**Lidar robot vacuum and mop**

**Who and why**
- Households with hard floors and short rugs who want daily vacuuming and damp mopping without steering or watching a machine.
- The customer is a brand that sells only online. Jams, worn brushes and transit damage come back as returns.

**Targets**
- 100,000 a year
- Factory cost of 80 US dollars at most, for a shelf price near 230
- Body 375 mm across at most, soft parts not counted. Passes under furniture with a 105 mm gap.
- 3.2 kg at most with water and dust aboard
- Carries 0.2 kg of water and 0.15 kg of dust, with at least 0.45 L of room for dust
- Suction of 3.5 kPa at the fan
- 14.4 V, 40 W rated, 2 hours on a charge
- At least 0.25 m/s; crosses 8 mm sills with the mop fitted
- Clears dust along skirting boards

**Safety**
- Senses a head-on touch at 5 N or less
- Doesn't drive down stairs
- Meets IEC 60335-2-2, IEC 62133 and UN 38.3; laser class 1

**Must fit**
- The brand's dock: 19 V, 0.6 A. It needs two contact faces of 15 x 16 mm, 79 mm between centres, 114.3 mm ahead of the drive wheels' axle.

**Delivery and ownership**
- Ships assembled in one carton, dropped from 0.8 m. The packing holds the shock to 50 g.
- The owner cleans or changes brushes, filter and mop cloth without tools, and the battery with one screwdriver.

**Maker**
- An appliance factory with its own toolroom, plastics shop, press shop and assembly lines. Its regular suppliers cover castings, turned and sheet-metal parts, springs, rubber, textiles, motors, batteries and electronics.

**Design reasoning**

**What the brief asks of the structure**

Full, the robot weighs about 2.9 kg, and each drive wheel carries about 12 N. Three cases size the parts:
- **Sill:** an 8 mm edge under a 34 mm wheel radius has a lever of √(34² − 26²) = 21.9 mm, so each wheel needs 12 × 0.0219 = 0.26 N m.
- **Carton drop:** at 50 g, the 200 g battery pushes on its hatch with about 100 N.
- **Touch:** the bumper must trip below 5 N.

**1. A round body that turns on the spot**

A D-shaped body puts its roller nearer to corners. At the 375 mm limit, though, its front corners stand 187 × √2 = 265 mm from the middle of the axle, so it can't turn where it just fits. I choose a round body with the wheel axle through its centre. It measures 340 mm over the rubbing nubs. Two side brushes at the front reach 179 mm from the middle line, 9 mm past the nubs, and sweep along the skirting.

**2. The scanner sinks into the deck**

The bought scanner is 34 mm tall from base to head. On top of the 77 mm deck it would reach 111 mm before it had any guard. It therefore hangs inside the shell with only its optics above the deck. A guard on three posts covers it, and the robot is 95 mm high.

**3. Bin from above, tank from behind**

Air runs from the roller through the bin, a foam prefilter and an H12 filter into a fan duct, then through the blower to a rear grille. A bin that pulled out rearward would have to pass the blower. This bin lifts out under a lid that opens 100°, so the blower can stay close behind it. The flat tank slides out rearward underneath.

The tank's inside is about 157 cm² by 14.7 mm, or 0.23 L; slope, dish and baffles leave about 0.22 L. The filler's floor is only 1 mm thick, so that its rim ends level with the roof's underside and lets the air out; a rim 2 mm lower would trap 157 cm² by 2 mm, or 0.03 L. Water leaves through four felt wicks when a small pump presses air in. A duckbill valve that opens at 2 kPa shuts the air hole. The water's own head is about 0.15 kPa, so little drips when the pump is off.

**4. Wheels on arms that pivot about their motors**

- **Layout:** each arm pivots on its motor's axis, so the motor turns in place and needs no room to swing. The steel can is itself the inner pivot; a moulded stub is the outer one. The 49.15 mm arm swings 31°, which gives 25 mm of drop.
- **Spring:** 13.3 N on a 31 mm lever gives 13.3 × 31 / 49.15 = 8.4 N at the tyre. That is less than the 10 N or so a wheel carries without the tank, so the body stays down and the roller stays on the floor.
- **Motor:** brushless motors would last longer, but the cost aim decides for brushed 370 motors. Their life in daily use isn't shown yet and needs an endurance run. Three stages of 33:12 and one of 32:12 give 55.5:1. At 4,700 rpm that is 85 rpm, or 0.30 m/s. The current limit allows 11.7 mN m, so 11.7 × 55.5 × 0.7 = 0.45 N m reaches the wheel, against 0.26 needed.
- **Gears:** force grows along the train. The third gear's pinion carries about 58 N at its 4.2 mm pitch radius before losses and a little over 40 N after them, so the last two gears are glass-filled PA6, of 0.7 module where they mesh. The earlier ones alternate acetal and PA6. A 688 ball bearing carries the wheel's end of the output gear.

**5. The roller**

The core is 146 mm long and carries four TPE blades and 136 bristle tufts, which reach the floor. A 385 motor through 6.5:1 gives 1,230 rpm and 9 × 6.5 × 0.85 = 50 mN m. The housing stands fixed on four feet, so only blades, tufts and a rubber scraper follow an uneven floor. Pick-up there and on short rugs is to be tested; if it falls short, the housing must float. The guard's front edge slopes from 10 to 5 mm above the floor, so it rides up on a sill. Two latches free it, and the roller then slides off its square drive.

**6. Touch and stairs**

The bumper moves 3.5 mm against two springs of 1.14 N each. Light gates sense it, because lever switches would add their own force. A flag must move 1.5 mm to reach the beam. At 0.24 N/mm a spring, that makes 2.3 + 2 × 0.24 × 1.5 = 3.0 N, plus up to about 0.5 N of friction. Lugs on 60° ramps turn a glancing hit into rearward travel.

Three infrared sensors look down. The front one is 37 mm ahead of the trailing caster's contact, which is 0.12 s at full speed. A switch above each wheel arm trips only near the end of the arm's drop, so sills don't set it off.

**7. Mop and sills**

The cloth is 4 mm thick in a 3 mm gap, so it presses on the floor. Plate and cloth turn up 22° at the front to ride over edges. A small tail roller takes the load once the cloth is squeezed to 3 mm.

**8. Power and leads**

Four 18650 cells in series hold 14.4 × 2.9 = 42 Wh. One main board sits in the front half. The wheel leads end on the motors' tails, 8 mm from the pivot axis, so their ends move only about 4 mm as an arm drops. Leads that could do harm if swapped have unlike plugs. The leads of scanner, keys and eyes have loops, so they can be plugged in with the shell held above its place.

**How it is made**

- **Covers, chassis, ducts, bin and tank:** injection-moulded ABS, which suits this volume and the cost aim. White covers are 2.5 mm thick, most other walls about 2 mm. Walls are drafted, and most hooks stand over windows so that they need no slides.
- **Turret guard:** moulded PC-ABS, because its thin posts take knocks.
- **Windows:** moulded infrared-passing PC, welded in.
- **Gears, gear covers and latches:** moulded acetal and PA6 grades.
- **Tyres, roller blades and brush hubs:** moulded over their rims, core and bristles.
- **Seals, wicks and cloth:** die-cut. The plug and air port are pressed silicone.
- **Springs, caster stem and dock contacts:** coiled, cold-headed and stamped.
- **Bought:** motors, blower, scanner, pump, pack, sensors, bearings, pins and screws. Most screws are one size, 2.9 x 9.5.

**Order of assembly**

1. Build the wheel drives, roller gearbox, roller, tank and bin.
2. Fit contacts, floor and bin sensors, light gates, battery socket and the greased caster to the chassis.
3. Add roller housing, roller, wheel drives, roller guard, brush motors, fan duct, blower, exhaust duct, air port, pump and speaker.
4. Screw down the main board and plug in its leads.
5. Fit turret guard, scanner, keys, infrared eyes, lid and deck panel to the shell; plug in, lower it and drive eight screws from below.
6. Lay in the bumper springs, hang the bumper from the front and screw on its strip.
7. Fit battery, hatch, brushes, bin and tank.

Roller, caster, filter and cloth come off by hand; whether the side brushes do is to be tested. Two screws free the battery hatch.

**Check against the brief**

| Target | Verdict |
|---|---|
| 100,000 a year | The processes suit it; mould cavities, cycle times and line time have to be worked out |
| 375 mm across | Met: 340 mm |
| 105 mm gap | Met: 95 mm |
| 3.2 kg | About 2.9 kg estimated, less than a tenth under the limit; to be summed by piece and weighed |
| Water 0.2 kg | Room for about 0.22 L, as the filler's rim is level with the roof's underside; a rim 2 mm lower would leave about 0.19 L. Bubbles that cling under the roof may take 0.02 L at most; what the tank takes, filled level and tilted, is to be measured |
| Dust 0.15 kg, 0.45 L | About 0.5 L estimated; to be tested by filling |
| 3.5 kPa | Blower rated 4 kPa at full speed. At the controller's cap of 94% that makes about 4 × 0.94² = 3.5 kPa, with nothing to spare; to be tested in the duct |
| 14.4 V, 40 W | Voltage met. The ratings of motors, scanner and pump add up to 41 W before the electronics, so the controller caps the 25 W blower at 94% of its full speed. It then takes about 25 × 0.94³ = 21 W, and 16 + 21 = 37 W leaves 3 W for the electronics; power and suction are to be tested at that cap |
| 2 hours | Missed at full power: 42 Wh / 40 W is about an hour. Two hours needs an average of 21 W. At their ratings all but the blower take 16 + 3 = 19 W, so each motor's share in quiet mode has to be worked out, then tested. Full power for two hours takes 80 Wh, so eight cells, 0.2 kg more, about twelve hours' charging and a taller body, as a second layer of cells needs 19 mm and finds 13 mm under the main board: does the buyer want that, or is quiet mode enough? |
| 0.25 m/s | Met: 0.30 m/s |
| 8 mm sills | Torque suffices: 0.45 N m against 0.26. Square on, the edge asks a friction of 21.9 / 26 = 0.84, so the tyre's ribs must hook on it. The cloth's front edge is drawn 6.9 mm up, with 1 mm of its thickness inside the plate; unsqueezed, it hangs about 6 mm up and must give 2 mm, or the nose must rise. Grip, caster and the mop's leading edge to be tested |
| Skirting | Brushes reach 9 mm past the body; pick-up to be tested |
| 5 N touch | About 3.5 N with friction; to be tested. Missed at the scanner's guard |
| Stairs | To be tested |
| Dock | Contacts met: 15 x 16 mm over their rounded edges, 79 mm apart, 114.3 mm ahead of the axle. The charger gives 8.4 W of the dock's 11.4 W; whether the rest covers losses and electronics is to be measured |
| Carton drop, standards | To be tested, and the hatch's hooks and screws worked out at 100 N; the scanner is class 1 |
| Jams, worn brushes | The circuit senses a jammed roller or side brush by its current; tangling and wear are to be tested |
| Care without tools, battery with one driver | Met for roller, filter, cloth and battery by latches, snaps, tape and two screws. Not shown for the side brushes: the force that pulls one off its barbs is to be tested |
| 80 dollars | Not costed; pieces, moulds and labour must be priced before release. Brushed motors, moulded gears, motor cans as pivots and one size for most screws serve it |

Weak spots:
- The scanner's guard stands 14 mm above the bumper's rim, so a furniture edge between the two isn't felt by the bumper. The guard must yield and trip a switch of its own below 5 N, which adds cost. How it is sprung, how far it may move in the 4 mm round the scanner's turning head, and where the switch and its lead go have to be worked out.
- No sensor looks down at the rear, so the robot may only reverse over floor it has just crossed. The controller must enforce that, or a rear sensor be added.
- The keys stop the drives through the controller; there is no separate emergency stop. Whether IEC 60335-2-2 allows that has to be settled.
- The caster's short stem needs its grease, or it may stay askew on smooth floors.
- At 0.5 A a charge takes about six hours.

The model that follows still has a rigid scanner guard. I won't release it until the guard is changed and the buyer has answered on the pack.

design.py (build123d, millimetres) builds the pieces and their assembly, and ends with product, the parts list, where each made piece names the folder of its shop programs. Its other words: bodies: what moves as one, the first standing still; joins: how the copies of a body hold; joints: a tree, each at 0 in the pose drawn; stops: copies that meet at the end of a range; couples: gears, screws, belts and cables; followers: pushed along until they touch; rolls: how it runs on the floor; springs: their two ends; cables: drawn only; order: each copy with the way it comes from, and how far; show: about six seconds of the product at work; along: threaded on before the wire is fixed; in_place: wound, tied or threaded where it sits; limbs: a latch, tab or flap that bends as part of its piece; yearly: how many are made in a year; spec: the ratings, loads, sizes and flows of such a product; turn: leaves its place by turning; drives: what moves each axis; tools: tool points with their payload. Part 1 of 4:

FILE: design.py
"""Round lidar vacuum and mop robot. The front is -y; the wheel axle passes over the origin."""

import functools
import math

from build123d import *


# Mouldings and their screws
WALL, THIN, SKIN = 2.0, 1.6, 2.5  # skin: the white covers
DRAFT, RIB_DRAFT, SHUT_OFF = 1.0, 0.6, 3.5  # shut-off: the lean of faces on which the mould's halves close
ROOT, SMALL_ROOT = WALL / 2, 0.8  # radii in the corners between walls, and at thin walls and bosses
GATE_SINK, GATE_RELIEF = 0.5, 0.3  # a gate lies this deep where another piece moves past it, and a wall that it sweeps is relieved
GRIP = 0.03  # interference of steel in plastic
DIRECTOR = 0.4  # height of the ridges that melt in an ultrasonic weld
PILOT, CLEAR, BOSS = 2.3, 3.2, 6.0  # for 2.9 thread-forming screws
SMALL_PILOT, SMALL_CLEAR, SMALL_BOSS = 1.7, 2.5, 5.0  # for 2.2 thread-forming screws
SIDES = (-1, 1)

# Heights
BELLY, SHELF, DECK, RIM, HEIGHT = 10, 26, 77, 81, 95
FLOOR, SHELF_TOP, PLATE, CEILING = BELLY + WALL, SHELF + WALL, DECK - SKIN, DECK - 2 * SKIN

# Body
BODY_R, FRONT_R, DECK_R = 165, 156, 152
STEP_R, LEDGE = 144, 71.7  # the ledge on which the bumper's lip slides
SHELL_END, BUMPER_END, END_SLANT = 6, -2, 0.42
TAIL_STEP = 69  # behind it the floor rises to take the tank
TOWER_TOP = 58
TOWERS = [(61, -107.5, BELLY), (155, 15, SHELF), (100, 49, BELLY), (125, 82, SHELF)]  # the last pair
GRILLE_X, GRILLE_PITCH, GRILLE_SLOTS, GRILLE_Z = 45, 5, 9, 48  # for the exhaust and the speaker

# Bumper
BUMPER_Y, BUMPER_R, BUMPER_TRAVEL, BUMPER_FLOAT = -2.5, 167.5, 3.5, 2  # it floats to either side
STRIP_Z, BAND_TOP, BAND_END = 23.7, 40, -52.7
STRIP_POST_R, STRIP_POST_ANGLES, STRIP_POST_TOP = 160.9, (18.3, 51.7, 86.6), 63
WINDOW_W, WINDOW_H, WINDOW_Z = 59.5, 16.5, 56.2
SIDE_WINDOW_W, SIDE_WINDOW_H, SIDE_WINDOW_Z, SIDE_WINDOW_ANGLE = 24, 22, 52.5, 78.5
GUIDE_X, GUIDE_Y, GUIDE_W, GUIDE_L, SCALLOP_D = 152.4, -20, 3, 6, 13.8
GUIDE_RAMP, GUIDE_PLAY = 60, 0.15  # the angle of the ramps that centre it, from straight across, and a lug's play at their foot
FLAG_X, FLAG_Y, GATE_PEG_Y, GATE_SCREW_Y, GATE_Z, GATE_W, GATE_GAP = 70, -138.3, -129.8, -122, 34, 15, 8  # light gates
FLAG_END = FLAG_Y + 1  # at rest a flag stands in the mouth of its gate, 1.5 short of the beam
RETURN_X, RETURN_Z, RETURN_FRONT, RETURN_BACK, RETURN_D, CRADLE_END = 38.5, 44, -160.2, -133, 5, -153  # springs
CRADLE_Z, CRADLE_WALL_END = RETURN_Z - 1.92, -145  # the ledges that a spring lies on, and the end of the walls beside it

# Sensors
CLIFF_R, CLIFF_ANGLES, CLIFF_W, CLIFF_D, CLIFF_TOP = 150.3, (-61, 0, 61), 20, 6.5, 33.5
EYE_R, EYE_Z, EYE_ANGLES, EYE_PEG = 141, 63, (-SIDE_WINDOW_ANGLE, 0, SIDE_WINDOW_ANGLE), (5.5, -7.5)

# Turret, lid and buttons
SEAM, RECESS_R, CAP_R, TURRET_BORE_R, HEAD_R = -44, 43.5, 35.5, 33.2, 29
LIDAR_SCREW_R, LIDAR_SCREW_ANGLES, LIDAR_SEAT = 41.5, (-60, 60, 180), 65
HINGE_X, HINGE_Y, HINGE_Z, HINGE_W, HINGE_PIN, LID_SWING = 105.6, -52, 72, 14, 4.4, 100
NECK_IN, NECK_OUT, NECK_ROOT, TOOTH_Y, TOOTH_Z = 9.8, 15, 36, 5.4, 17.2  # the hinge's swan neck and its stop, about the pin
MAGNET_AT, MAGNET_D, MAGNET_T, MAGNET_GAP = (-34, 130), 6, 2, 0.6  # the lid's catch
SCOOP_X, SCOOP_FRONT, SCOOP_R, SCOOP_FLOOR = 16, 147, 161.2, 66.4  # takes a fingertip under the lid's edge
DECK_SCREWS, DECK_SEAT = [(76, -108), (109, -83)], 65.5
BUTTON_Y, BUTTON_W, BUTTON_L, KEY_Y, BUTTON_PEG_X, KEY_PLAY, KEY_SWING = -113.5, 18, 40, 13, 4.2, 0.2, 2.4
KEY_BOARD_Z, KEY_BOARD_W, KEY_BOARD_L, KEY_SCREW_X, KEY_PLUG_Y, KEY_LAMP = 65, 28, 42, 10, -11, (0, -6)

# Drive wheels
WHEEL_R, WHEEL_X, WHEEL_W, TREADS = 34, 109.2, 16.4, 36
FINE, COARSE, PINION, STEP_TEETH, OUTPUT_TEETH, SHIFT = 0.5, 0.7, 12, 33, 32, 0.3
STEP_PITCH = FINE * (PINION + STEP_TEETH) / 2
GEAR_PINS, PIN_FEET = [STEP_PITCH * k for k in (1, 2, 3)], (0, 0.7, 2)
ARM = GEAR_PINS[-1] + COARSE * (PINION + OUTPUT_TEETH) / 2
ARM_X, ARM_R, ARM_SEAM, ARM_W, ARM_NOSE_W, ARM_DROP = 118, 14.2, 8, 16.1, 12.5, 31
GEAR_PLANES, GEAR_FACES = (1.9, 4.1, 6.8, 10.6), (1.9, 2.4, 3.5, 3.7)  # the stages, from the arm's inner face; each is wider than the one before
GEAR_Z, GEAR_GATE = GEAR_PLANES[0], (4.6, 0)
ARM_SCREWS = [(10, 16.6), (41, 16.6), (61, -11.8)]
MOTOR_D, MOTOR_L, MOTOR_HOLES = 24.4, 30.8, 8.5  # 370 frame
WELL_IN, WELL_MID, WELL_OUT, WELL_FRONT, WELL_STEP, WELL_BACK = 98.5, 118.6, 136.3, -44, 24.3, 37.7
HOUSING_FRONT, HOUSING_TOP = -66.7, 56.8
HOUSING_SCREWS = [(143.5, -25), (128, 31.5), (104, -71.5)]
LEVER, PULL_X, PULL_Y, PULL_D = 31, 124.2, 20, 6.5  # wheel spring
DROP_X, DROP_Y, CAM_R, CAM_LEAN = 132.8, -39.5, 13.5, 29  # drop switch, and the arm's cam that trips it in the last 4 mm of the wheel's 25

# Roller
ROLLER_X, ROLLER_Y, ROLLER_Z, ROLLER_L, CORE_R, CORE_BORE, SPIGOT_L = 3, -18, 20.2, 146, 10, 16.4, 5.5
ROLLER_R = ROLLER_Z - 0.1  # blades and tufts as the floor presses them; free, they are 1 longer
ROLLER_ROWS, BLADE_TWIST, TUFT_TWIST, TUFTS, TUFT_PITCH, TUFT_HOLE, TUFT_DEPTH, TUFT_SQUEEZE = 4, 26, 60, 34, 4, 2, 3, 0.09
SQUARE, SQUARE_FROM, SQUARE_TO, ROLLER_PULL = 8.8, -6.3, -12.7, 6.2  # the drive gear's square; the roller is drawn off it by ROLLER_PULL
BLOCK_X, BLOCK_L, BLOCK_T, BLOCK_W = 78.5, 6.1, 2.4, 21.2
TUNNEL_R, TUNNEL_LEFT, TUNNEL_RIGHT, CHIMNEY_W, CHIMNEY_TOP = 21.5, -73, 79, 80, 56
TUNNEL_FEET, TUNNEL_SEAT = [(78.3, -48.5), (46, 20)], 20
ROLLER_BOX_X, ROLLER_SEAM, ROLLER_BOX_W = -80, 8, 15.5
FIRST_MODULE, FIRST_TEETH, SECOND_MODULE, SECOND_TEETH, MOTOR_LEAN = 0.8, 36, 1.0, 26, 20
MIDDLE_AT, MIDDLE_FOOT, MIDDLE_GATE = (0, SECOND_MODULE * (PINION + SECOND_TEETH) / 2), -3.6, (4, 0)
FIRST_PITCH = FIRST_MODULE * (PINION + FIRST_TEETH) / 2
ROLLER_MOTOR_AT = (FIRST_PITCH * math.sin(math.radians(MOTOR_LEAN)), MIDDLE_AT[1] + FIRST_PITCH * math.cos(math.radians(MOTOR_LEAN)))
ROLLER_BOX_SCREWS, ROLLER_LID_SCREW, ROLLER_MOTOR_HOLES = [(19.6, -2.2), (-19.6, 3.5)], (-14, 37), 8
GUARD_LEFT, GUARD_RIGHT, GUARD_FRONT, GUARD_BACK, GUARD_Z, GUARD_TAB_X = -80, 91, -42, 14, 5, 55
MOUTH_W, MOUTH_FRONT, MOUTH_BACK = 150, -34.8, 1.6
LATCH_X, LATCH_Y, LATCH_BACK, LATCH_TRAVEL, LATCH_GAP, LATCH_BITE = 33, 18.3, 25, 3.3, 12, 1.8

# Side brushes, caster, pads and battery
BRUSH_X, BRUSH_Y, BRUSH_R, BRUSH_ANGLES = 99, -95, 80, (177, 16)
HUB_R, ARM_TIP, ARM_DIP, TUFT_Z, BRUSH_SEAT = 12.5, 31, 15, 11.2, 18.5  # the arms lie low enough to pass under the belly
BRUSH_EARS, BRUSH_EAR_Z = [(14.5, 15.2), (-14.5, -15.2)], 30.5
CASTER_Y, CASTER_WELL_R, CASTER_R, CASTER_TRAIL, CASTER_W = -120, 23.5, 12.5, 7, 21
CASTER_ROOF, CASTER_BOSS, STEM_D, STEM_Z = 33, 42.5, 4, 26.5
PAD_X, PAD_Y, PAD_W, PAD_L, PAD_Z, PAD_T, PAD_R = 39.5, -114.3, 15, 16, 9.2, 0.46, 0.5
HATCH_X, HATCH_FRONT, HATCH_BACK, HATCH_SCREW, HOOK_SEAT = 71, -95, -45.6, (50, -92), FLOOR - 0.2
CELL_X, CELL_Y, CELL_ROOM, CELL_ROOF, HOOK_X, PACK_PLUG, BAY_X = 67, -68.5, 38.2, 33.5, 25, (26, -90.6), 46

# Bin and air way
BIN_X, BIN_FRONT, BIN_BACK, BIN_BOTTOM, BIN_STEP, BIN_TOP, BIN_R, BIN_WALL, BIN_LEAN = 84.6, 6.5, 84, 14, 29, 70, 6, 2.2, 3
WELL_FOOT = 33  # of the shell's well round the bin
INLET_W, INLET_H, INLET_Z, OUTLET_W, OUTLET_H, OUTLET_Z = 68, 12, 44, 96, 29, 49.5
SEAL_T, SEAL_GAP, FRAME_T = 4.5, 3, 1.5  # each foam seal is squeezed by a third
RECESS_X, RECESS_BACK, RECESS_TOP, BIN_SENSOR = 66, 28, 25, (58, 21)  # under the bin's front
FLAP_T, FLAP_HINGE, FLAP_SWING = 0.5, 7.5, 70
BIN_SEAL_T, BIN_LID, CLIP_Y, CLIP_Z, DUCT_SEAL_T, DUCT_RIM = 2, BIN_TOP + 1.3, (BIN_FRONT + BIN_BACK) / 2, 58, 1.5, SHELF_TOP + 1
FAN_Y, FAN_R, FAN_SEAT, DUCT_FEET, FAN_EAR = 128, 29, 40, (58, 93), (31.5, 11.5)
EXHAUST_X, EXHAUST_FEET, FOOT_SEAT = 38, [(84.8, 104.6), (33.4, 151.5)], 36
PUMP_AT, PUMP_EAR_Y, PORT_AT = (-85, 101), 10.5, (-70, 101)
SPEAKER_ANGLE, SPEAKER_R, SPEAKER_Z, SPEAKER_EAR = -155, 153, 46, (11, 9)

# Tank and mop
TANK_X, TANK_FRONT, TANK_R, TANK_BOTTOM, TANK_SEAM, TANK_TOP, RAIL_END = 108, 69.3, 164, 7, 23.7, 25.7, 118
NOTCH_X, NOTCH_Y, CATCH_Y, BUTTON_LEDGE, BUTTON_SWING, FILLER_AT, BAFFLE_AT = 10, 128, 159.5, 17, 5.5, (62, 102), (40, 108)
FILLER_FLOOR = 1  # thin, so that the filler's rim ends level with the roof's underside and traps no air
WICKS, MOP_PEGS = [(25, 95), (75, 95)], [(92, 105), (42, 142)]
MOP_Z, MOP_R, MOP_X, MOP_WING = 3, 165.5, 128, (134, 97)
CLOTH_T = 4  # free; between floor and plate it is squeezed to MOP_Z
NOSE_Y, NOSE_R, NOSE_ANGLE, NOSE_L = 89, 10, 22, 15.9  # plate and cloth rise toward the front, to ride over sills
MOP_CLIP_Y, MOP_CLIP_W, MOP_CLIP_Z = 108, 22, 17
TAIL_Y, TAIL_Z, TAIL_D, TAIL_W = 159.5, 4, 8, 13

# Main board
BOARD_Y, BOARD_Z, BOARD_W, BOARD_L, BOARD_T = -97.5, 49, 108, 75, 1.6
BOARD_SCREWS = [(49, -65), (18, -130.5)]
SOCKETS = {  # reference: ways, x, y, turn; only leads with like pins have like plugs
    "J1": (5, 40, -90.5, 90), "J2": (2, -40, -113, 90), "J3": (6, -50, -78, 90), "J4": (6, 50, -78, 90),
    "J5": (2, -50, -91, 90), "J6": (2, 50, -91, 90), "J7": (7, -50, -125, 90), "J8": (7, 50, -125, 90),
    "J9": (2, -40.5, -74, 90), "J10": (5, 40, -75, 90), "J11": (4, 40, -106, 90), "J12": (4, -29, -130.5, 0),
    "J13": (6, 31, -130.5, 0), "J14": (3, -40, -83, 90), "J15": (2, -40, -90.5, 90), "J16": (4, -50, -110.5, 90),
    "J17": (4, 50, -110.5, 90), "J18": (4, -40, -123, 90), "J19": (4, 40, -119, 90)}
SERIES = {"ZH": (1.5, 6, 2.9), "PH": (2.0, 8, 3.9), "XH": (2.5, 9.8, 4.9), "VH": (3.96, 16.5, 3.9)}  # JST: pitch, height with the plug in, and length beyond the row of pins
OWN_PLUGS = {"J1": ("Battery plug", "XH"), "J2": ("Dock plug", "XH"), "J9": ("Roller plug", "VH"), "J11": ("Blower plug", "XH"), "J13": ("Key plug", "ZH"), "J15": ("Speaker plug", "ZH")}  # the others are PH

ADD, CUT, KEEP = Mode.ADD, Mode.SUBTRACT, Mode.INTERSECT


def pairs(places):
    """Each place on the left and on the right."""
    return [(side * x, y) for side in SIDES for x, y, *_ in places]


def ahead(radius, angle, y=0.0):
    """The point at that angle from straight ahead, about a centre on the middle line."""
    return radius * math.sin(math.radians(angle)), y - radius * math.cos(math.radians(angle))


def swung(point, angle):
    x, y, _ = Vector(*point).rotate(Axis.Z, angle)
    return x, y


def about(centre, offset):
    return [(centre[0] + side * offset[0], centre[1] + side * offset[1]) for side in SIDES]


def bin_front(z):
    return BIN_FRONT + (BIN_TOP - z) * math.tan(math.radians(BIN_LEAN))


def bin_back(z):
    return BIN_BACK - (BIN_TOP - z) * math.tan(math.radians(BIN_LEAN))


STRIP_POSTS = pairs([ahead(STRIP_POST_R, angle, BUMPER_Y) for angle in STRIP_POST_ANGLES])
SCALLOPS = [(x - math.copysign(0.7, x), y + BUMPER_TRAVEL / 2) for x, y in STRIP_POSTS if abs(x) > FLAG_X]  # room for the posts as the bumper floats
LIDAR_SCREWS = [ahead(LIDAR_SCREW_R, angle) for angle in LIDAR_SCREW_ANGLES]
BRUSH_SCREWS = [(BRUSH_X + x, BRUSH_Y + y) for x, y in BRUSH_EARS]
FAN_SCREWS = about((0, FAN_Y), FAN_EAR)
SPEAKER = Rot(0, 0, SPEAKER_ANGLE) * Pos(0, -SPEAKER_R)
SMALL_UNIT_SCREWS = about(PUMP_AT, (0, PUMP_EAR_Y)) + [tuple((SPEAKER * Pos(at)).position)[:2] for at in pairs([SPEAKER_EAR])]
INLET = Plane((ROLLER_X, bin_front(INLET_Z), INLET_Z), (1, 0, 0), (0, -math.cos(math.radians(BIN_LEAN)), -math.sin(math.radians(BIN_LEAN))))
OUTLET = Plane((0, bin_back(OUTLET_Z), OUTLET_Z), (1, 0, 0), (0, math.cos(math.radians(BIN_LEAN)), -math.sin(math.radians(BIN_LEAN))))
NOSE = Plane((0, NOSE_Y, MOP_Z + NOSE_R)).rotated((-NOSE_ANGLE, 0, 0)).offset(-NOSE_R)  # the mop plate's underside, where its slope begins
TUFT_PLACES = [(90 * row + TUFT_TWIST * (z / (ROLLER_L / 2) - 0.5), way * z) for row in range(ROLLER_ROWS) for z in (TUFT_PITCH * (k + 0.5) for k in range(TUFTS // 2)) for way in SIDES]


# Sketches

def rect(x0, x1, y0, y1, r=0.0):
    with BuildSketch() as sketch:
        with Locations(((x0 + x1) / 2, (y0 + y1) / 2)):
            RectangleRounded(x1 - x0, y1 - y0, r) if r else Rectangle(x1 - x0, y1 - y0)
    return sketch.sketch


def oblong(w, h, r=0.0, at=(0, 0)):
    return rect(at[0] - w / 2, at[0] + w / 2, at[1] - h / 2, at[1] + h / 2, r)


def stadium(w, h, at=(0, 0)):
    with BuildSketch() as sketch:
        with Locations(at):
            SlotOverall(max(w, h), min(w, h), rotation=0 if w > h else 90)
    return sketch.sketch


def discs(d, places=((0, 0),)):
    with BuildSketch() as sketch:
        with Locations(*places):
            Circle(d / 2)
    return sketch.sketch


def poly(points, r=0.0):
    with BuildSketch() as sketch:
        with BuildLine():
            Polyline(*points, close=True)
        make_face()
        if r:
            fillet(sketch.vertices(), r)
    return sketch.sketch


def mirrored(half):
    """A symmetric outline from the points of its right half."""
    return [*half, *((-x, y) for x, y in reversed(half))]


def shape(*steps):
    """Sketches combined in turn; a step is a sketch, or a sketch and its mode."""
    with BuildSketch() as sketch:
        for step in steps:
            add(step[0], mode=step[1]) if isinstance(step, tuple) else add(step)
    return sketch.sketch


def hull(*circles):
    """A band round circles (centre, radius) that are listed anticlockwise."""
    on = lambda circle, angle: (circle[0][0] + circle[1] * math.cos(angle), circle[0][1] + circle[1] * math.sin(angle))
    runs = list(zip(circles, circles[1:] + circles[:1]))
    normals = [math.atan2(b[0][1] - a[0][1], b[0][0] - a[0][0]) - math.acos((a[1] - b[1]) / math.dist(a[0], b[0])) for a, b in runs]
    with BuildSketch() as sketch:
        with BuildLine():
            for k, (a, b) in enumerate(runs):
                start, sweep = normals[k - 1], (normals[k] - normals[k - 1]) % (2 * math.pi)
                ThreePointArc(on(a, start), on(a, start + sweep / 2), on(a, start + sweep))
                Line(on(a, normals[k]), on(b, normals[k]))
        make_face()
    return sketch.sketch


def arch(centre, r, foot):
    """A round top on legs that spread a little down to foot."""
    lean = math.radians(1.5)
    x, y = r * math.cos(lean), centre[1] + r * math.sin(lean)
    spread = x + (y - foot) * math.tan(lean)
    with BuildSketch() as sketch:
        with BuildLine():
            ThreePointArc((centre[0] + x, y), (centre[0], centre[1] + r), (centre[0] - x, y))
            Polyline((centre[0] - x, y), (centre[0] - spread, foot), (centre[0] + spread, foot), (centre[0] + x, y))
        make_face()
    return sketch.sketch


@functools.cache
def teeth(module, count, shift, phase=0.0):
    """Involute teeth of 20 degrees with round roots, thinned by 0.07 module for backlash; one points along x, turned by phase pitches."""
    pitch, pressure = module * count / 2, math.radians(20)
    base, tip, root = pitch * math.cos(pressure), pitch + module * (1 + shift), pitch - module * (1.25 - shift)
    involute = lambda angle: math.tan(angle) - angle
    half = lambda r: (math.pi / 2 + 2 * shift * math.tan(pressure) - 0.07) / count + involute(pressure) - involute(math.acos(min(base / r, 1)))
    foot = root + 0.22 * module
    radii = (foot, (foot + tip) / 2, tip)
    with BuildSketch() as sketch:
        with BuildLine():
            for k in range(count):
                middle = 2 * math.pi * (k + phase) / count
                at = lambda r, side, turn=middle: (r * math.cos(turn + side * half(r)), r * math.sin(turn + side * half(r)))
                ThreePointArc(*(at(r, -1) for r in radii))
                Line(at(tip, -1), at(tip, 1))
                ThreePointArc(*(at(r, 1) for r in reversed(radii)))
                ThreePointArc(at(foot, 1), at(root, 0, middle + math.pi / count), at(foot, -1, middle + 2 * math.pi / count))
        make_face()
    return sketch.sketch


# Features, added to the part that is being built

def prism(sketch, z0, z1, taper=RIB_DRAFT, on=Plane.XY):
    """The sketch extruded from z0 to z1 of that plane, with its sides drafted inward on the way."""
    solids = []
    for face in sketch.faces():
        solid = Solid.extrude(face.moved(Pos(0, 0, z0)), (0, 0, z1 - z0))
        if taper:
            sides = [side for side in solid.faces() if abs(side.normal_at().Z) < 0.5]
            solid = solid.draft(sides, Plane((0, 0, z0), z_dir=(0, 0, z1 - z0)), taper)
        solids.append(solid.moved(on.location))
    return solids


def pad(sketch, z0, z1, taper=RIB_DRAFT, mode=ADD, on=Plane.XY, twin=False):
    """A drafted extrusion; twin repeats it on the other side of the robot."""
    solids = prism(sketch, z0, z1, taper, on)
    add(solids + [solid.mirror(Plane.YZ) for solid in solids if twin], mode=mode)


def pocket(sketch, z0, z1, taper=RIB_DRAFT, on=Plane.XY, twin=False):
    pad(sketch, z0, z1, taper, CUT, on, twin)


def holes(d, places, z0, z1, on=Plane.XY):
    pad(discs(d, places), z0, z1, 0, CUT, on)


def turned(profile, at=((0, 0),), mode=ADD):
    """A profile of (radius, z) revolved about an upright axis at each place."""
    solid = Solid.revolve(Plane.XZ * poly(profile).face(), 360, Axis.Z).rotate(Axis.Z, 90)
    add([solid.moved(Pos(*place)) for place in at], mode=mode)


def pilots(places, top, bottom, d=PILOT, taper=RIB_DRAFT):
    """Cored holes from top to bottom, each with a lead-in; d holds 3 below the mouth."""
    way, slope = math.copysign(1, bottom - top), math.tan(math.radians(taper))
    turned([(0, top), (d / 2 + 0.4, top), (d / 2 + 2.5 * slope, top + way * 0.5), (d / 2 - (abs(bottom - top) - 3) * slope, bottom), (0, bottom)], places, CUT)


def press_seat(d, mouth, bottom, at=(0, 0)):
    """A seat for a pin that is entered from above: a wider mouth, a lead-in and a straight land."""
    r, land = (d - GRIP) / 2, min(2.7, mouth - bottom - 0.6)
    turned([(0, mouth), (r + 0.4, mouth), (r + 0.3, bottom + land + 0.3), (r, bottom + land), (r, bottom), (0, bottom)], [at], CUT)


def bearing_seat(d, mouth, bottom, at=(0, 0)):
    """A drafted seat with a shoulder; epoxy takes up its play and the moulding's scatter."""
    pilots([at], mouth, bottom, d + 0.14)


def rounded(sketch, z0, z1, taper=RIB_DRAFT, radius=ROOT):
    """A drafted extrusion with round edges, but for those at z0; as a cutter, it leaves a pocket without sharp corners."""
    with BuildPart(mode=Mode.PRIVATE) as body:
        pad(sketch, z0, z1, taper)
        blend(body, radius, radius, z0)
    return body.part


def corners(part, inside=True):
    """The sharp inside edges of a part, or its outside edges."""
    normals = {}
    for face in part.faces():
        for edge in face.edges():
            normals.setdefault(edge, []).append(face.normal_at(edge @ 0.5))
    return ShapeList(edge for edge, (first, *others) in normals.items() if others and first.cross(others[0]).dot(edge % 0.5) * (-1 if inside else 1) > 0.3)


def level(z):
    """Picks the edges that lie at that height."""
    return lambda edge: all(abs((edge @ share).Z - z) < 0.01 for share in (0, 0.4, 1))


def blend(part, inside=0.0, outside=0.0, rim=None):
    """Rounds the inside corners of a body and then its outside corners, but for those of its open rim."""
    for radius, hollow in ((inside, True), (outside, False)):
        edges = corners(part, hollow).filter_by(level(rim), reverse=True) if rim else corners(part, hollow)
        if radius and edges:
            fillet(edges, radius)


def bosses(d, places, top, floor, mode=ADD):
    """Drafted bosses, each rounded into the plate that it stands on or hangs from."""
    foot = d + 2 * abs(top - floor) * math.tan(math.radians(RIB_DRAFT)) + 2 * SMALL_ROOT
    with BuildPart(mode=Mode.PRIVATE) as boss:
        pad(discs(d), top, floor, -RIB_DRAFT)
        pad(discs(foot + 0.1), floor, floor + math.copysign(1.2, floor - top), 0)
        blend(boss, SMALL_ROOT)
    add([boss.part.moved(Pos(*place)) for place in places], mode=mode)


def cap_feet(places, z0, seat):
    """Hollow feet that slip over bosses of the chassis, which locate them."""
    pad(discs(BOSS + 4.2, places), z0, seat + WALL)
    pocket(discs(BOSS + 0.6, places), z0, seat)
    holes(CLEAR, places, seat, seat + WALL)


def facing(angle, radius=0.0):
    """A level plane turned by that angle from straight ahead, with its origin so far out."""
    return Plane(ahead(radius, angle), (math.cos(math.radians(angle)), math.sin(math.radians(angle)), 0), (0, 0, 1))


# Chassis, shell and bumper

def behind(y, x):
    """All that lies behind the slanted end faces, which pass through (x, y)."""
    return poly(mirrored([(120, y - END_SLANT * (x - 120)), (180, y + END_SLANT * (180 - x)), (180, 180)]))


def belly(inset):
    """The tub under the shelf, smaller by inset."""
    low, high = BELLY + inset, SHELF + inset
    with BuildPart() as rear:
        turned([(0, low), (126 - 0.3 * inset, low), (152 - 0.3 * inset, high), (0, high)])
        pad(rect(-170, 170, inset, TAIL_STEP - inset), high, low, DRAFT, KEEP)
        if inset == WALL:
            fillet(rear.edges().filter_by(level(low)).sort_by(Axis.Y)[-1], ROOT)
    with BuildPart() as tub:
        turned([(0, low), (137 - 0.6 * inset, low), (146 - 0.6 * inset, high), (0, high)])
        if inset == WALL:
            fillet(corners(tub, False).filter_by(level(low)), ROOT)
        pocket(rect(-170, 170, 20, 170), low, high, 0)
        add(rear.part)
        pods = [(117, -84), (140, -49), (140, 27.5), (122, 41.5)]
        pad(poly(mirrored([(x - inset, y - math.copysign(0.5 * inset, y)) for x, y in pods])), low, high, -4)
        for side in SIDES:  # dishes round the side brushes
            with BuildSketch(Plane.XY.offset(BRUSH_SEAT + inset)):
                with Locations((side * BRUSH_X, BRUSH_Y)):
                    Circle(20.5 + 0.5 * inset)
            with BuildSketch(Plane.XY.offset(low - 1)):
                with Locations((side * BRUSH_X, BRUSH_Y + 5)):
                    Circle(27.8 + 0.5 * inset)
            loft(mode=CUT)
        pad(discs(35 - 2 * inset, pairs([(BRUSH_X, BRUSH_Y)])), BRUSH_SEAT + inset, high, -2)
    return tub.part


def hatch_outline(more):
    x, front = HATCH_X + more, HATCH_FRONT - more
    return poly(mirrored([(x - 13, front), (x, front + 8), (x, HATCH_BACK + more)]))


def guard_outline(more):
    return shape(rect(GUARD_LEFT - more, GUARD_RIGHT + more, GUARD_FRONT - more, GUARD_BACK + more), rect(-LATCH_X - more, LATCH_X + more, 0, LATCH_BACK + more))


def plug_bay(more):
    """Room for the battery's long lead, and for a finger at each end of its plug; it is open to the pack's pocket."""
    return rect(-BAY_X - more, BAY_X + more, PACK_PLUG[1] - 3.4 - more, PACK_PLUG[1] + 5)


def rail_window():
    return rect(TANK_X - 0.4, TANK_X + 4.6, TAIL_STEP + 3.5, RAIL_END - 0.5)


def guide_notch():
    """A lug of the bumper lies in its point. A push from the side drives the lug up the ramp, and so the bumper back; the springs drive it down again."""
    ramp, back = math.radians(GUIDE_RAMP), GUIDE_Y + GUIDE_L + BUMPER_TRAVEL
    point, wall = GUIDE_X - GUIDE_W / 2 * math.tan(ramp / 2) - GUIDE_PLAY, GUIDE_X - GUIDE_W / 2 - BUMPER_FLOAT
    return poly([(BODY_R, GUIDE_Y), (BODY_R, back), (wall, back), (wall, GUIDE_Y + (point - wall) * math.tan(ramp)), (point, GUIDE_Y)])


def hook_slot():
    """Over a hook of the hatch, up through the battery box."""
    return prism(rect(HOOK_X - 4.5, HOOK_X + 4.5, -50, GUARD_FRONT - 1), HOOK_SEAT, CELL_ROOF + 3, -SHUT_OFF)[0]


def wheel_well():
    """The lower half of the left wheel's well on its floor, with the ribs behind it and beside the bin."""
    t, root = 2.3, BELLY + 1
    with BuildPart() as part:
        pad(rect(80, BODY_R, -70, 90), root, FLOOR, 0)
        pad(poly([(126, HOUSING_FRONT), (126, HOUSING_FRONT + t), (WELL_IN, HOUSING_FRONT + t), (WELL_IN, WELL_BACK), (WELL_MID, WELL_BACK), (WELL_MID, WELL_STEP),
                  (WELL_OUT, WELL_STEP), (WELL_OUT, -57), (WELL_OUT + t, -57), (WELL_OUT + t, WELL_STEP + t), (WELL_MID + t, WELL_STEP + t), (WELL_MID + t, WELL_BACK + t),
                  (WELL_IN - t, WELL_BACK + t), (WELL_IN - t, HOUSING_FRONT)]), FLOOR, WHEEL_R)
        pad(rect(87, 89.2, 16, TAIL_STEP + 14), root, 32.7)
        for x in (108, 118, 128):
            pad(rect(x - 0.8, x + 0.8, WELL_BACK + 1 if x < WELL_MID else 38, TAIL_STEP + 2), root, 33)
        pad(rect(88, 146, 62, 63.6), root, 33)
        fillet(corners(part).filter_by(level(FLOOR), reverse=True).filter_by(lambda edge: edge.length > 5), ROOT)
        inside = shape(rect(WELL_IN, WELL_OUT, HOUSING_FRONT + t, WELL_STEP), rect(WELL_IN, WELL_MID, 0, WELL_BACK)).moved(Pos(0, 0, FLOOR))  # the floor is open here
        fillet(corners(part).filter_by(level(FLOOR)).filter_by(lambda edge: inside.distance_to(edge @ 0.5) > 0.1), ROOT)
        pocket(discs(MOTOR_D + 0.3, [(-ARM, WHEEL_R)]), WELL_IN - t - 1, WELL_IN + 1.5, 0, Plane.YZ)
        pocket(discs(8.3, [(-ARM, WHEEL_R)]), WELL_OUT - 1, WELL_OUT + t + 1, 0, Plane.YZ)
    return part.part


def chassis_fittings():
    """Walls, towers and bosses that stand in the chassis."""
    root, well, lip_r = BELLY + 1, wheel_well(), BODY_R - SKIN - 0.4
    with BuildPart() as box:  # for the battery
        pad(hatch_outline(WALL), root, FLOOR + WALL, 0)
        pad(oblong(2 * (CELL_X + WALL), CELL_ROOM + 2 * WALL, 3, (0, CELL_Y)), FLOOR, CELL_ROOF + WALL)
        pad(plug_bay(WALL), FLOOR, CELL_ROOF + WALL)
        blend(box, SMALL_ROOT)
    with BuildPart() as dome:  # over the caster
        pad(discs(2 * (CASTER_WELL_R + 2 * WALL), [(0, CASTER_Y)]), root, FLOOR, 0)
        pad(discs(2 * (CASTER_WELL_R + WALL), [(0, CASTER_Y)]), root, CASTER_ROOF + WALL, DRAFT)
        pad(discs(STEM_D + 4, [(0, CASTER_Y)]), CASTER_BOSS, CASTER_ROOF, -DRAFT)
        blend(dome, ROOT)
    with BuildPart() as lip:  # inside the shell's wall
        turned([(lip_r - 5, SHELF + 1), (lip_r, SHELF + 1), (lip_r - 0.33, 46), (lip_r - 2.17, 46), (lip_r - 2.5, SHELF_TOP), (lip_r - 5, SHELF_TOP)])
        blend(lip, ROOT)
        pad(shape(rect(-170, 170, 27, 170), (rect(EXHAUST_X - 11, 90.5, 100, 170), CUT), (rect(-88, -42, 100, 170), CUT),
                  (oblong(12, 30, 0, (TANK_X + 2, RAIL_END)), CUT), (oblong(12, 30, 0, (-TANK_X - 2, RAIL_END)), CUT)), SHELF + 1, 46, DRAFT, KEEP)
    with BuildPart() as part:
        add([well, well.mirror(Plane.YZ), box.part, dome.part, lip.part])
        # towers for the shell's screws, ribs on the shelf
        for x, y, foot in TOWERS:
            bosses(9.6, pairs([(x, y)]), TOWER_TOP, foot + WALL)
            pad(oblong(1.1, 20, 0, (x, y + 0.5)), foot + 22, foot + 1, -RIB_DRAFT, twin=True)
        for angle in (104, 112, 130, 138):
            pad(rect(-0.8, 0.8, -1, 12), 23, 35, on=facing(angle, BODY_R - 4.6), twin=True)
        # screw bosses
        for places, foot, top in ((pairs(HOUSING_SCREWS), root, WHEEL_R), (pairs(BRUSH_SCREWS), root, BRUSH_EAR_Z), (pairs(TUNNEL_FEET), root, TUNNEL_SEAT),
                                  (pairs([(FLAG_X, GATE_SCREW_Y)]), root, GATE_Z), (EXHAUST_FEET, SHELF + 1, FOOT_SEAT)):
            pad(discs(BOSS, places), top, foot, -RIB_DRAFT)
        for place, roof in zip(BOARD_SCREWS, (CELL_ROOF, CASTER_ROOF)):
            bosses(BOSS, pairs([place]), BOARD_Z, roof + WALL)
        bosses(BOSS, FAN_SCREWS, FAN_SEAT - WALL, SHELF_TOP)
        bosses(BOSS, pairs([DUCT_FEET]) + SMALL_UNIT_SCREWS, FOOT_SEAT, SHELF_TOP)
        pad(hull((HATCH_SCREW, SMALL_BOSS / 2), ((HATCH_SCREW[0], CELL_Y - CELL_ROOM / 2), 2.2)), FLOOR, 21.5, twin=True)
        # props under the board's edges, rests for the bin, seat of its sensor, pegs that clock the light gates
        pad(oblong(6, 2.2, 0, (44, -103)), root, BOARD_Z, 0.5, twin=True)
        pad(rect(RETURN_X + 1.5, RETURN_X + 4, RETURN_BACK + 0.2, RETURN_BACK + 1.8), RETURN_Z, BOARD_Z, 0, twin=True)
        pad(rect(59, 61, RECESS_BACK + 2, 58), root, BIN_BOTTOM, 0, twin=True)
        pad(shape(oblong(8.6, 11.6, 0, BIN_SENSOR), (oblong(6.2, 9.2, 0, BIN_SENSOR), CUT)), root, FLOOR + 2.5, 0)
        turned([(0, SHELF + 1), (1.25, SHELF + 1), (1.25, SHELF_TOP + 2.4), (0.85, SHELF_TOP + 2.8), (0, SHELF_TOP + 2.8)], pairs([(FLAG_X, GATE_PEG_Y)]))
        # cradles that carry the bumper springs over most of their free length; their walls end early, so that a spring can lean as the bumper floats
        pad(shape(rect(RETURN_X - 4.2, RETURN_X + 4.2, CRADLE_END, RETURN_BACK + WALL), (rect(RETURN_X - 1.65, RETURN_X + 1.65, CRADLE_END - 1, RETURN_BACK), CUT)), RETURN_Z + 3, root, -0.5, twin=True)
        pocket(rect(RETURN_X - 2.7, RETURN_X + 2.7, CRADLE_END - 1, RETURN_BACK - 0.1), CRADLE_Z, RETURN_Z + 3, -RIB_DRAFT, twin=True)
        pocket(rect(RETURN_X - 5, RETURN_X + 5, CRADLE_END - 1, CRADLE_WALL_END), CRADLE_Z, RETURN_Z + 3, -RIB_DRAFT, twin=True)
        pad(rect(EXHAUST_X, EXHAUST_X + WALL, 101.5, 118.5), SHELF + 1, 43.8)  # sill under the blower's outlet
    with BuildPart() as room:
        add(belly(1))
        pad(discs(2 * BODY_R), SHELF + 1, HEIGHT, 0)
    with BuildPart() as fittings:
        add(part.part)
        add(room.part, mode=KEEP)
    return fittings.part


def make_chassis():
    with BuildPart() as part:
        pad(shape(discs(2 * BODY_R), (behind(SHELL_END, BODY_R), KEEP), discs(2 * FRONT_R)), SHELF, SHELF_TOP, 0)
        pad(shape(rect(150, 158, GUIDE_Y - 5, GUIDE_Y), rect(RETURN_X - 5, RETURN_X + 5, CRADLE_END - 0.7, -145)), SHELF, SHELF_TOP, 0, twin=True)
        add(belly(0))
        fillet(corners(part).filter_by(level(SHELF)).sort_by(Axis.Y)[-1], ROOT)
        add(belly(WALL), mode=CUT)
        # windows of the cliff sensors, notches that guide and stop the bumper
        for angle in CLIFF_ANGLES:
            pocket(oblong(CLIFF_W, CLIFF_D, 1), SHELF, SHELF_TOP, 0, facing(angle, CLIFF_R))
        pocket(guide_notch(), SHELF, SHELF_TOP, 0, twin=True)
        holes(SCALLOP_D, SCALLOPS, SHELF, SHELF_TOP)
        pocket(rect(FLAG_X - GATE_GAP / 2, FLAG_X + GATE_GAP / 2, -145, FLAG_END + BUMPER_TRAVEL + 0.5), SHELF, SHELF_TOP, 0, twin=True)
        holes(13, pairs([(BRUSH_X, BRUSH_Y)]), BRUSH_SEAT, BRUSH_SEAT + WALL)
        # rails of the tank, each under a window that frees the mould
        pad(rect(TANK_X + 4.6, TANK_X + 6.6, TAIL_STEP + 3, RAIL_END), SHELF, TANK_SEAM - WALL, twin=True)
        pad(rect(TANK_X + 0.6, TANK_X + 5, TAIL_STEP + 4, RAIL_END - 1), TANK_SEAM, TANK_SEAM - WALL, 0, twin=True)
        pocket(poly([(RAIL_END - 3, TANK_SEAM), (RAIL_END - 1, TANK_SEAM - 0.8), (RAIL_END - 1, TANK_SEAM)]), TANK_X, TANK_X + 4.6, 0, Plane.YZ, twin=True)
        pocket(rail_window(), TANK_SEAM, SHELF_TOP, -SHUT_OFF, twin=True)
        add(chassis_fittings())
        # openings for wheels, roller guard and roller gearbox
        pocket(shape(rect(WELL_IN, WELL_OUT, WELL_FRONT, WELL_STEP), rect(WELL_IN, WELL_MID, 0, WELL_BACK)), BELLY, FLOOR, 0, twin=True)
        pocket(shape(guard_outline(0), rect(ROLLER_BOX_X - ROLLER_BOX_W - 0.3, GUARD_LEFT + 1, ROLLER_Y - 14.4, ROLLER_Y + 14.4)), BELLY, FLOOR, 0)
        # battery pocket, with slots for the hatch's hooks and a hole for the battery's socket
        pocket(hatch_outline(0), BELLY, FLOOR, 0)
        add(rounded(shape(oblong(2 * CELL_X, CELL_ROOM, 0, (0, CELL_Y)), plug_bay(0)), FLOOR, CELL_ROOF), mode=CUT)
        add([hook_slot(), hook_slot().mirror(Plane.YZ)], mode=CUT)
        pocket(oblong(15.2, 6, 0, PACK_PLUG), CELL_ROOF - ROOT, CELL_ROOF + WALL, 0)
        pilots(pairs([HATCH_SCREW]), FLOOR, 20, SMALL_PILOT)
        # caster well
        add(rounded(discs(2 * CASTER_WELL_R, [(0, CASTER_Y)]), BELLY, CASTER_ROOF, DRAFT), mode=CUT)
        pilots([(0, CASTER_Y)], CASTER_ROOF, CASTER_BOSS, STEM_D + 0.3)
        # plinths of the charging pads, with slots for their legs
        pad(oblong(24, 24, 2, (PAD_X, PAD_Y)), BELLY, PAD_Z, 30, twin=True)
        for side in SIDES:
            pocket(oblong(1.1, PAD_L + 0.2, 0, (PAD_X + side * (PAD_W / 2 - 0.45), PAD_Y)), PAD_Z, FLOOR, 0, twin=True)
        # screw holes
        for x, y, foot in TOWERS:
            pocket(discs(6.4, [(x, y)]), TOWER_TOP - WALL, foot, -RIB_DRAFT, twin=True)
        holes(CLEAR, pairs(TOWERS), TOWER_TOP - WALL, TOWER_TOP)
        for places, top, bottom in ((pairs(HOUSING_SCREWS[:1]), WHEEL_R, 25.5), (pairs(HOUSING_SCREWS[1:]), WHEEL_R, 21), (pairs(BRUSH_SCREWS), BRUSH_EAR_Z, 22.2),
                                    (pairs(TUNNEL_FEET), TUNNEL_SEAT, 11.7), (pairs([(FLAG_X, GATE_SCREW_Y)]), GATE_Z, 20.5), (pairs(BOARD_SCREWS), BOARD_Z, 35.5),
                                    (FAN_SCREWS, FAN_SEAT - WALL, 27.6), (pairs([DUCT_FEET]) + EXHAUST_FEET + SMALL_UNIT_SCREWS, FOOT_SEAT, 27.6)):
            pilots(places, top, bottom)
        # catch hole, air port and lead-in for the bin
        pocket(rect(-5, 5, CATCH_Y - 4.5, CATCH_Y + 0.2), SHELF, SHELF_TOP + ROOT, 0)
        holes(8, [PORT_AT], SHELF, SHELF_TOP)
        pocket(poly([(TAIL_STEP - 2.6, SHELF_TOP - 3), (TAIL_STEP - 0.8, SHELF_TOP), (TAIL_STEP - 2.6, SHELF_TOP)]), -BIN_X, BIN_X, 0, Plane.YZ)
    return part.part


def shell_body(inset):
    """The shell as a solid, smaller by inset: a low front that the bumper covers, and a rear with a raised rim."""
    with BuildPart() as rear:
        turned([(0, SHELF_TOP), (BODY_R - inset, SHELF_TOP), (BODY_R - 1 - inset, RIM - 0.5 - inset), (BODY_R - 1.5 - inset, RIM - inset),
                (159.5 + 0.4 * inset, RIM - inset), (154.5 + 0.4 * inset, PLATE - inset), (0, PLATE - inset)])
        blend(rear, 0 if inset else SKIN)
        pad(behind(SHELL_END + 1.1 * inset, BODY_R), SHELF_TOP, RIM, DRAFT, KEEP)
        if inset:
            fillet(corners(rear, False).filter_by(lambda edge: abs((edge % 0.5).Z) > 0.9 and edge.length > 20), SKIN / 2)
    with BuildPart() as body:
        turned([(0, SHELF_TOP), (FRONT_R - inset, SHELF_TOP), (FRONT_R - 0.8 - inset, LEDGE - inset), (STEP_R - inset, LEDGE - inset), (STEP_R - 0.1 - inset, PLATE - inset), (0, PLATE - inset)])
        if inset:
            fillet(corners(body, False).filter_by(level(LEDGE - inset)), SKIN / 2)
        pocket(discs(SCALLOP_D + 2 * inset, SCALLOPS), SHELF_TOP, LEDGE, -DRAFT)
        add(rear.part)
    return body.part


def bin_well(more=0.0):
    return rect(-BIN_X - 4.4 - more, BIN_X + 4.4 + more, BIN_FRONT - 0.5 - more, BIN_BACK + 2.7 + more, 4 + more)


def front_notches():
    """Ways through the shell's front wall for sensors, springs and flags."""
    notches = [(rect(-12.9, 12.9, -9, 4), CLIFF_TOP, facing(angle, CLIFF_R)) for angle in CLIFF_ANGLES]
    notches += [(rect(-11.1, 11.1, -9, 4), EYE_Z + 0.5, facing(angle, CLIFF_R)) for angle in EYE_ANGLES]
    notches += [(oblong(12.1, 17, 0, at), RETURN_Z + 3.3, Plane.XY) for at in pairs([(RETURN_X, -151)])]
    notches += [(oblong(GATE_W + 2.8, 20, 0, at), GATE_Z + 2.5, Plane.XY) for at in pairs([(FLAG_X, -137)])]
    return [prism(outline, SHELF_TOP, top, SHUT_OFF, on)[0] for outline, top, on in notches]


def grille():
    with BuildSketch() as sketch:
        with Locations(*[(GRILLE_X + GRILLE_PITCH * k, GRILLE_Z) for k in range(GRILLE_SLOTS)]):
            SlotOverall(27, 2.8, rotation=90)
    return sketch.sketch

def make_shell():
    hinge_pit = lambda side, front, back: rect(HINGE_X - HINGE_W / 2 - side, HINGE_X + HINGE_W / 2 + side, HINGE_Y + front, HINGE_Y + back)
    scoop = lambda more: rect(-SCOOP_X - more, SCOOP_X + more, SCOOP_FRONT - more, 175, 5 + more)
    step, magnet = HINGE_Z - NECK_OUT - 0.3, PLATE - MAGNET_T - MAGNET_GAP
    with BuildPart() as room:  # what hangs from the top plate is taken out of the room
        add(shell_body(SKIN))
        pocket(bin_well(WALL + 0.2), PLATE, WELL_FOOT, BIN_LEAN)
        pocket(hinge_pit(2.5, -20.7, NECK_OUT + 2.4), CEILING, step - 1.8, DRAFT, twin=True)
        fillet(corners(room, False).filter_by(level(CEILING)).filter_by(lambda edge: edge.center().length < STEP_R + 5), SKIN / 2)
        pocket(discs(BOSS + 0.4, pairs(TOWERS[1:2])), TOWER_TOP, RIM, -RIB_DRAFT)
        bosses(BOSS + 0.4, pairs(TOWERS[:1] + TOWERS[2:]), TOWER_TOP, CEILING, CUT)
        pocket(discs(2 * RECESS_R + 2, [(0, SEAM)]), CEILING, CEILING - 0.8, 0)
        pocket(discs(BOSS, [(x, y + SEAM) for x, y in LIDAR_SCREWS]), LIDAR_SEAT, CEILING, -RIB_DRAFT)
        pocket(discs(BOSS, [ahead(EYE_R, angle) for angle in EYE_ANGLES]), EYE_Z, CEILING, -RIB_DRAFT)
        for angle in EYE_ANGLES:  # pegs that aim the eyes
            pocket(discs(2, [EYE_PEG]), EYE_Z - 2.5, CEILING, -RIB_DRAFT, facing(angle, EYE_R))
        pocket(discs(SMALL_BOSS, pairs([(KEY_SCREW_X, BUTTON_Y)])), KEY_BOARD_Z + BOARD_T, CEILING, -RIB_DRAFT)
        pocket(discs(10.2, pairs(DECK_SCREWS)), CEILING, DECK_SEAT - WALL)
        pocket(hinge_pit(2.2, -20.4, TOOTH_Y + 2.4), step - 1.8, step - 4.7, DRAFT, twin=True)
        pocket(hinge_pit(2.4, NECK_OUT, NECK_ROOT + 2.4), CEILING, HINGE_Z - 2.5, DRAFT, twin=True)
        pocket(hinge_pit(6.5, -4.8, 4.8), CEILING, HINGE_Z - 4.4, DRAFT, twin=True)
        pocket(discs(MAGNET_D + 6, [MAGNET_AT]), CEILING, magnet - MAGNET_T - THIN, DRAFT)
        pocket(scoop(WALL), SCOOP_FLOOR - WALL, RIM, -2)
        fillet(corners(room, False).filter_by(level(SCOOP_FLOOR - WALL)).sort_by(Axis.Y)[-1], ROOT)
        for ribs in (rect(-158, -122, 43, 44.4), rect(-140, -84, 92, 93.4), rect(-60, -58.6, 100, 146), rect(-128, -48, -83.4, -82), rect(-66, -64.6, -126, -44)):
            pocket(ribs, CEILING + 0.5, CEILING - 2.8, twin=True)
    with BuildPart() as part:
        add(shell_body(0))
        add(room.part, mode=CUT)
        # dish round the turret, finger notch at the lid's edge
        turned([(40, PLATE - 1), (RECESS_R - 0.3, PLATE - 1), (RECESS_R - 0.3, DECK - 0.3), (RECESS_R - 1.2, DECK - 0.3), (40, PLATE)], [(0, SEAM)])
        turned([(0, 70), (CAP_R + 0.5, 70), (CAP_R + 0.5, PLATE - 0.8), (39, PLATE - 0.8), (40.1, PLATE + 0.1), (0, PLATE + 0.1)], [(0, SEAM)], CUT)
        pocket(shape(scoop(0), (discs(2 * SCOOP_R), KEEP)), SCOOP_FLOOR, RIM, -2)
        # bin well, with ways for the roller's chimney and the fan duct
        pocket(bin_well(), PLATE, WELL_FOOT - 1, BIN_LEAN)
        pocket(rect(ROLLER_X - CHIMNEY_W / 2 - 1, ROLLER_X + CHIMNEY_W / 2 + 1, 2, 10), WELL_FOOT, CHIMNEY_TOP, DRAFT)
        pocket(rect(-55.5, 55.5, 80, 91), WELL_FOOT, 68.3, DRAFT)
        # hinge pits with the step that stops the lid, its magnet, cups for the deck's bosses, holes under the button cap
        for pit in (rounded(hinge_pit(0.7, -18.9, NECK_OUT + 0.6), PLATE, step, DRAFT, SMALL_ROOT), rounded(hinge_pit(0.3, -18.4, TOOTH_Y), step + 1, step - 3, 0, SMALL_ROOT)):
            add([pit, pit.mirror(Plane.YZ)], mode=CUT)
        pocket(hinge_pit(0.6, NECK_OUT, NECK_ROOT + 0.6), PLATE, HINGE_Z - 0.8, DRAFT, twin=True)
        pocket(oblong(HINGE_W + 8.6, HINGE_PIN + 0.4, 0, (HINGE_X, HINGE_Y)), PLATE, HINGE_Z - HINGE_PIN / 2 - 0.1, twin=True)
        pocket(discs(MAGNET_D + 4.4, [MAGNET_AT]), PLATE, magnet, DRAFT)
        holes(MAGNET_D + 0.15, [MAGNET_AT], magnet, magnet - MAGNET_T)
        pocket(discs(BOSS + 0.6, pairs(DECK_SCREWS)), PLATE, DECK_SEAT)
        holes(CLEAR, pairs(DECK_SCREWS), DECK_SEAT - WALL, DECK_SEAT)
        holes(3.05, pairs([(BUTTON_PEG_X, BUTTON_Y)]), CEILING, PLATE)
        holes(4.2, about((0, BUTTON_Y), (0, KEY_Y)) + [(KEY_LAMP[0], BUTTON_Y + KEY_LAMP[1])], CEILING, PLATE)
        pilots(pairs(TOWERS), TOWER_TOP, CEILING)
        pilots([(x, y + SEAM) for x, y in LIDAR_SCREWS], LIDAR_SEAT, CEILING - 0.4)
        pilots([ahead(EYE_R, angle) for angle in EYE_ANGLES], EYE_Z, CEILING)
        pilots(pairs([(KEY_SCREW_X, BUTTON_Y)]), KEY_BOARD_Z + BOARD_T, CEILING + 0.3, SMALL_PILOT)
        add(front_notches(), mode=CUT)
        pocket(grille(), -133, -168, 0, Plane.XZ, twin=True)
    return part.part


def make_deck():
    with BuildPart() as part:
        turned([(0, PLATE), (DECK_R, PLATE), (DECK_R, DECK - 0.4), (DECK_R - 0.4, DECK), (0, DECK)])
        pocket(shape(rect(-160, 160, SEAM - 0.2, 160), discs(2 * RECESS_R, [(0, SEAM)])), PLATE, DECK, 0)
        pocket(stadium(BUTTON_W + 0.8, BUTTON_L + 0.8, (0, BUTTON_Y)), PLATE, DECK, 0)
        pad(discs(BOSS, pairs(DECK_SCREWS)), DECK_SEAT, PLATE, -RIB_DRAFT)
        pilots(pairs(DECK_SCREWS), DECK_SEAT, PLATE + 0.4)
    return part.part


TOOTH = [swung(point, -LID_SWING) for point in ((TOOTH_Y, -12), (TOOTH_Y, -TOOTH_Z), (1, -TOOTH_Z))]  # placed as it stands against its step


def make_lid():
    """The deck's edge enters the hollow of each swan neck as the lid opens."""
    pin, half = Plane.YZ.shift_origin((0, HINGE_Y, HINGE_Z)), HINGE_W / 2
    hollow = shape(discs(2 * NECK_IN), (poly([(0, 4.5), (0, 0), (2, -0.6), (0.4, -NECK_OUT), (NECK_OUT, -NECK_OUT), (NECK_OUT, 4.5)]), KEEP))
    neck = shape(discs(2 * NECK_OUT), (poly([(-20, 2), (0, 2), (0, 5), (20, 5), (20, 20), (-20, 20)]), CUT), poly([*TOOTH, (-12, 2)]),
                 poly([(14, -0.6), (NECK_ROOT, PLATE - HINGE_Z), (14, PLATE - HINGE_Z)]), (hollow, CUT), discs(HINGE_PIN + 0.3))
    with BuildPart() as core:
        pad(rect(HINGE_X - half + 2.4, HINGE_X + half - 2.4, HINGE_Y - 11.5, HINGE_Y - 2.6, 1.5), PLATE, HINGE_Z - NECK_OUT, DRAFT)
        pad(shape(discs(2 * NECK_OUT - 4.8), oblong(2 * NECK_OUT, 8)), 0, 2 * HINGE_X, 0, KEEP, pin)
    with BuildPart() as hinge:
        pad(neck, HINGE_X - HINGE_W, HINGE_X + HINGE_W, 0, on=pin)
        pad(oblong(HINGE_W, 80, 0, (HINGE_X, HINGE_Y)), PLATE, 55, DRAFT, KEEP)
        add(core.part, mode=CUT)
        pad(discs(HINGE_PIN), HINGE_X - half - 4, HINGE_X + half + 4, 0, on=pin)
    with BuildPart() as part:
        turned([(0, PLATE), (DECK_R, PLATE), (DECK_R, DECK - 0.4), (DECK_R - 0.4, DECK), (0, DECK)])
        pocket(poly([(-160, PLATE), (SEAM + 1.4, PLATE), (SEAM + 0.2, DECK - 0.5), (SEAM + 0.2, DECK), (-160, DECK)]), -160, 160, 0, Plane.YZ)
        holes(2 * RECESS_R, [(0, SEAM)], PLATE, DECK)
        add([hinge.part, hinge.part.mirror(Plane.YZ)])
        pad(shape(discs(MAGNET_D + 2.8, [MAGNET_AT]), (discs(MAGNET_D + 0.15, [MAGNET_AT]), CUT)), PLATE, PLATE - MAGNET_T + 0.2, 0)
    return part.part


def turret_windows():
    """The openings between the posts: one at a side and the one at the rear."""
    eaves = HEIGHT - 3.4
    window = lambda a, b: oblong(b - a, eaves - DECK, 2.5, ((a + b) / 2, (eaves + DECK) / 2))
    return prism(window(-CAP_R - 10, 14.5), 2, 70, 0, Plane.YZ)[0], prism(window(-27.8, 27.8), -18.5, -70, 0, Plane.XZ)[0]


def make_turret_guard():
    """About the lidar's axis: a cap on three posts over a skirt with three lugs."""
    (side, rear), foot = turret_windows(), LIDAR_SEAT - WALL
    with BuildPart() as part:
        turned([(TURRET_BORE_R + 0.3, foot), (CAP_R + 0.4, foot), (CAP_R, HEIGHT - 0.5), (CAP_R - 0.5, HEIGHT), (32, HEIGHT), (30.5, HEIGHT - 0.4), (0, HEIGHT - 0.4),
                (0, HEIGHT - 2.4), (TURRET_BORE_R - 0.15, HEIGHT - 2.4)])
        add([side, side.mirror(Plane.YZ), rear], mode=CUT)
        for x, y in LIDAR_SCREWS:
            pad(shape(hull(((0.8 * x, 0.8 * y), 6), ((x, y), 3.8)), (discs(2 * CAP_R - 1), CUT)), foot, LIDAR_SEAT, 0)
        holes(CLEAR, LIDAR_SCREWS, foot, LIDAR_SEAT)
    return part.part


def make_button_cap():
    """Fast in the middle; each half bends down on its switch."""
    under = DECK - 1.2
    with BuildPart() as part:
        pad(stadium(BUTTON_W, BUTTON_L), under, DECK + 0.2, 0)
        fillet(part.edges().group_by(Axis.Z)[-1], 0.5)
        pocket(oblong(2 * BUTTON_W, 11.4), under, under + 0.45, 0)  # thin, where the halves bend
        pad(oblong(14, 3.4), under + 0.45, PLATE, 0)
        turned([(0, under), (1.5, under), (1.5, CEILING), (1.1, CEILING - 0.4), (0, CEILING - 0.4)], pairs([(BUTTON_PEG_X, 0)]))
        pad(discs(2.6, about((0, 0), (0, KEY_Y))), under, KEY_BOARD_Z + BOARD_T + 5 + KEY_PLAY, DRAFT)
    return part.part


def bumper_wall(z, inset=0.0):
    """The bumper's radius at a height."""
    return BUMPER_R - inset - (z - SHELF_TOP) * math.tan(math.radians(DRAFT))


def bumper_hollow():
    """The room under the bumper's lip and inside the ribs on its ends, whose edges lean."""
    foot, lip, slope = BUMPER_R - SKIN - 0.5, LEDGE + 0.3, math.tan(math.radians(SHUT_OFF))
    with BuildPart() as room:
        turned([(0, SHELF_TOP), (BODY_R + 1, SHELF_TOP), (BODY_R + 1, RIM - WALL), (162.8, RIM - WALL), (156.3, lip), (0, lip)], [(0, BUMPER_Y)])
        turned([(0, SHELF_TOP), (foot, SHELF_TOP), (foot - slope * (RIM - SHELF_TOP), RIM), (0, RIM)], [(0, BUMPER_Y)], KEEP)
    return room.part


def band_notch():
    """Where the strip's band stands in the bumper; its ends lean."""
    return prism(rect(-200, 200, -200, BAND_END + 0.2), SHELF_TOP, BAND_TOP, SHUT_OFF)[0]


def behind_band():
    """All that lies over the strip behind the band, whose ends lean as the notch's do."""
    return prism(rect(-200, 200, BAND_END - 0.2, 200), SHELF_TOP, BAND_TOP, -SHUT_OFF)[0]
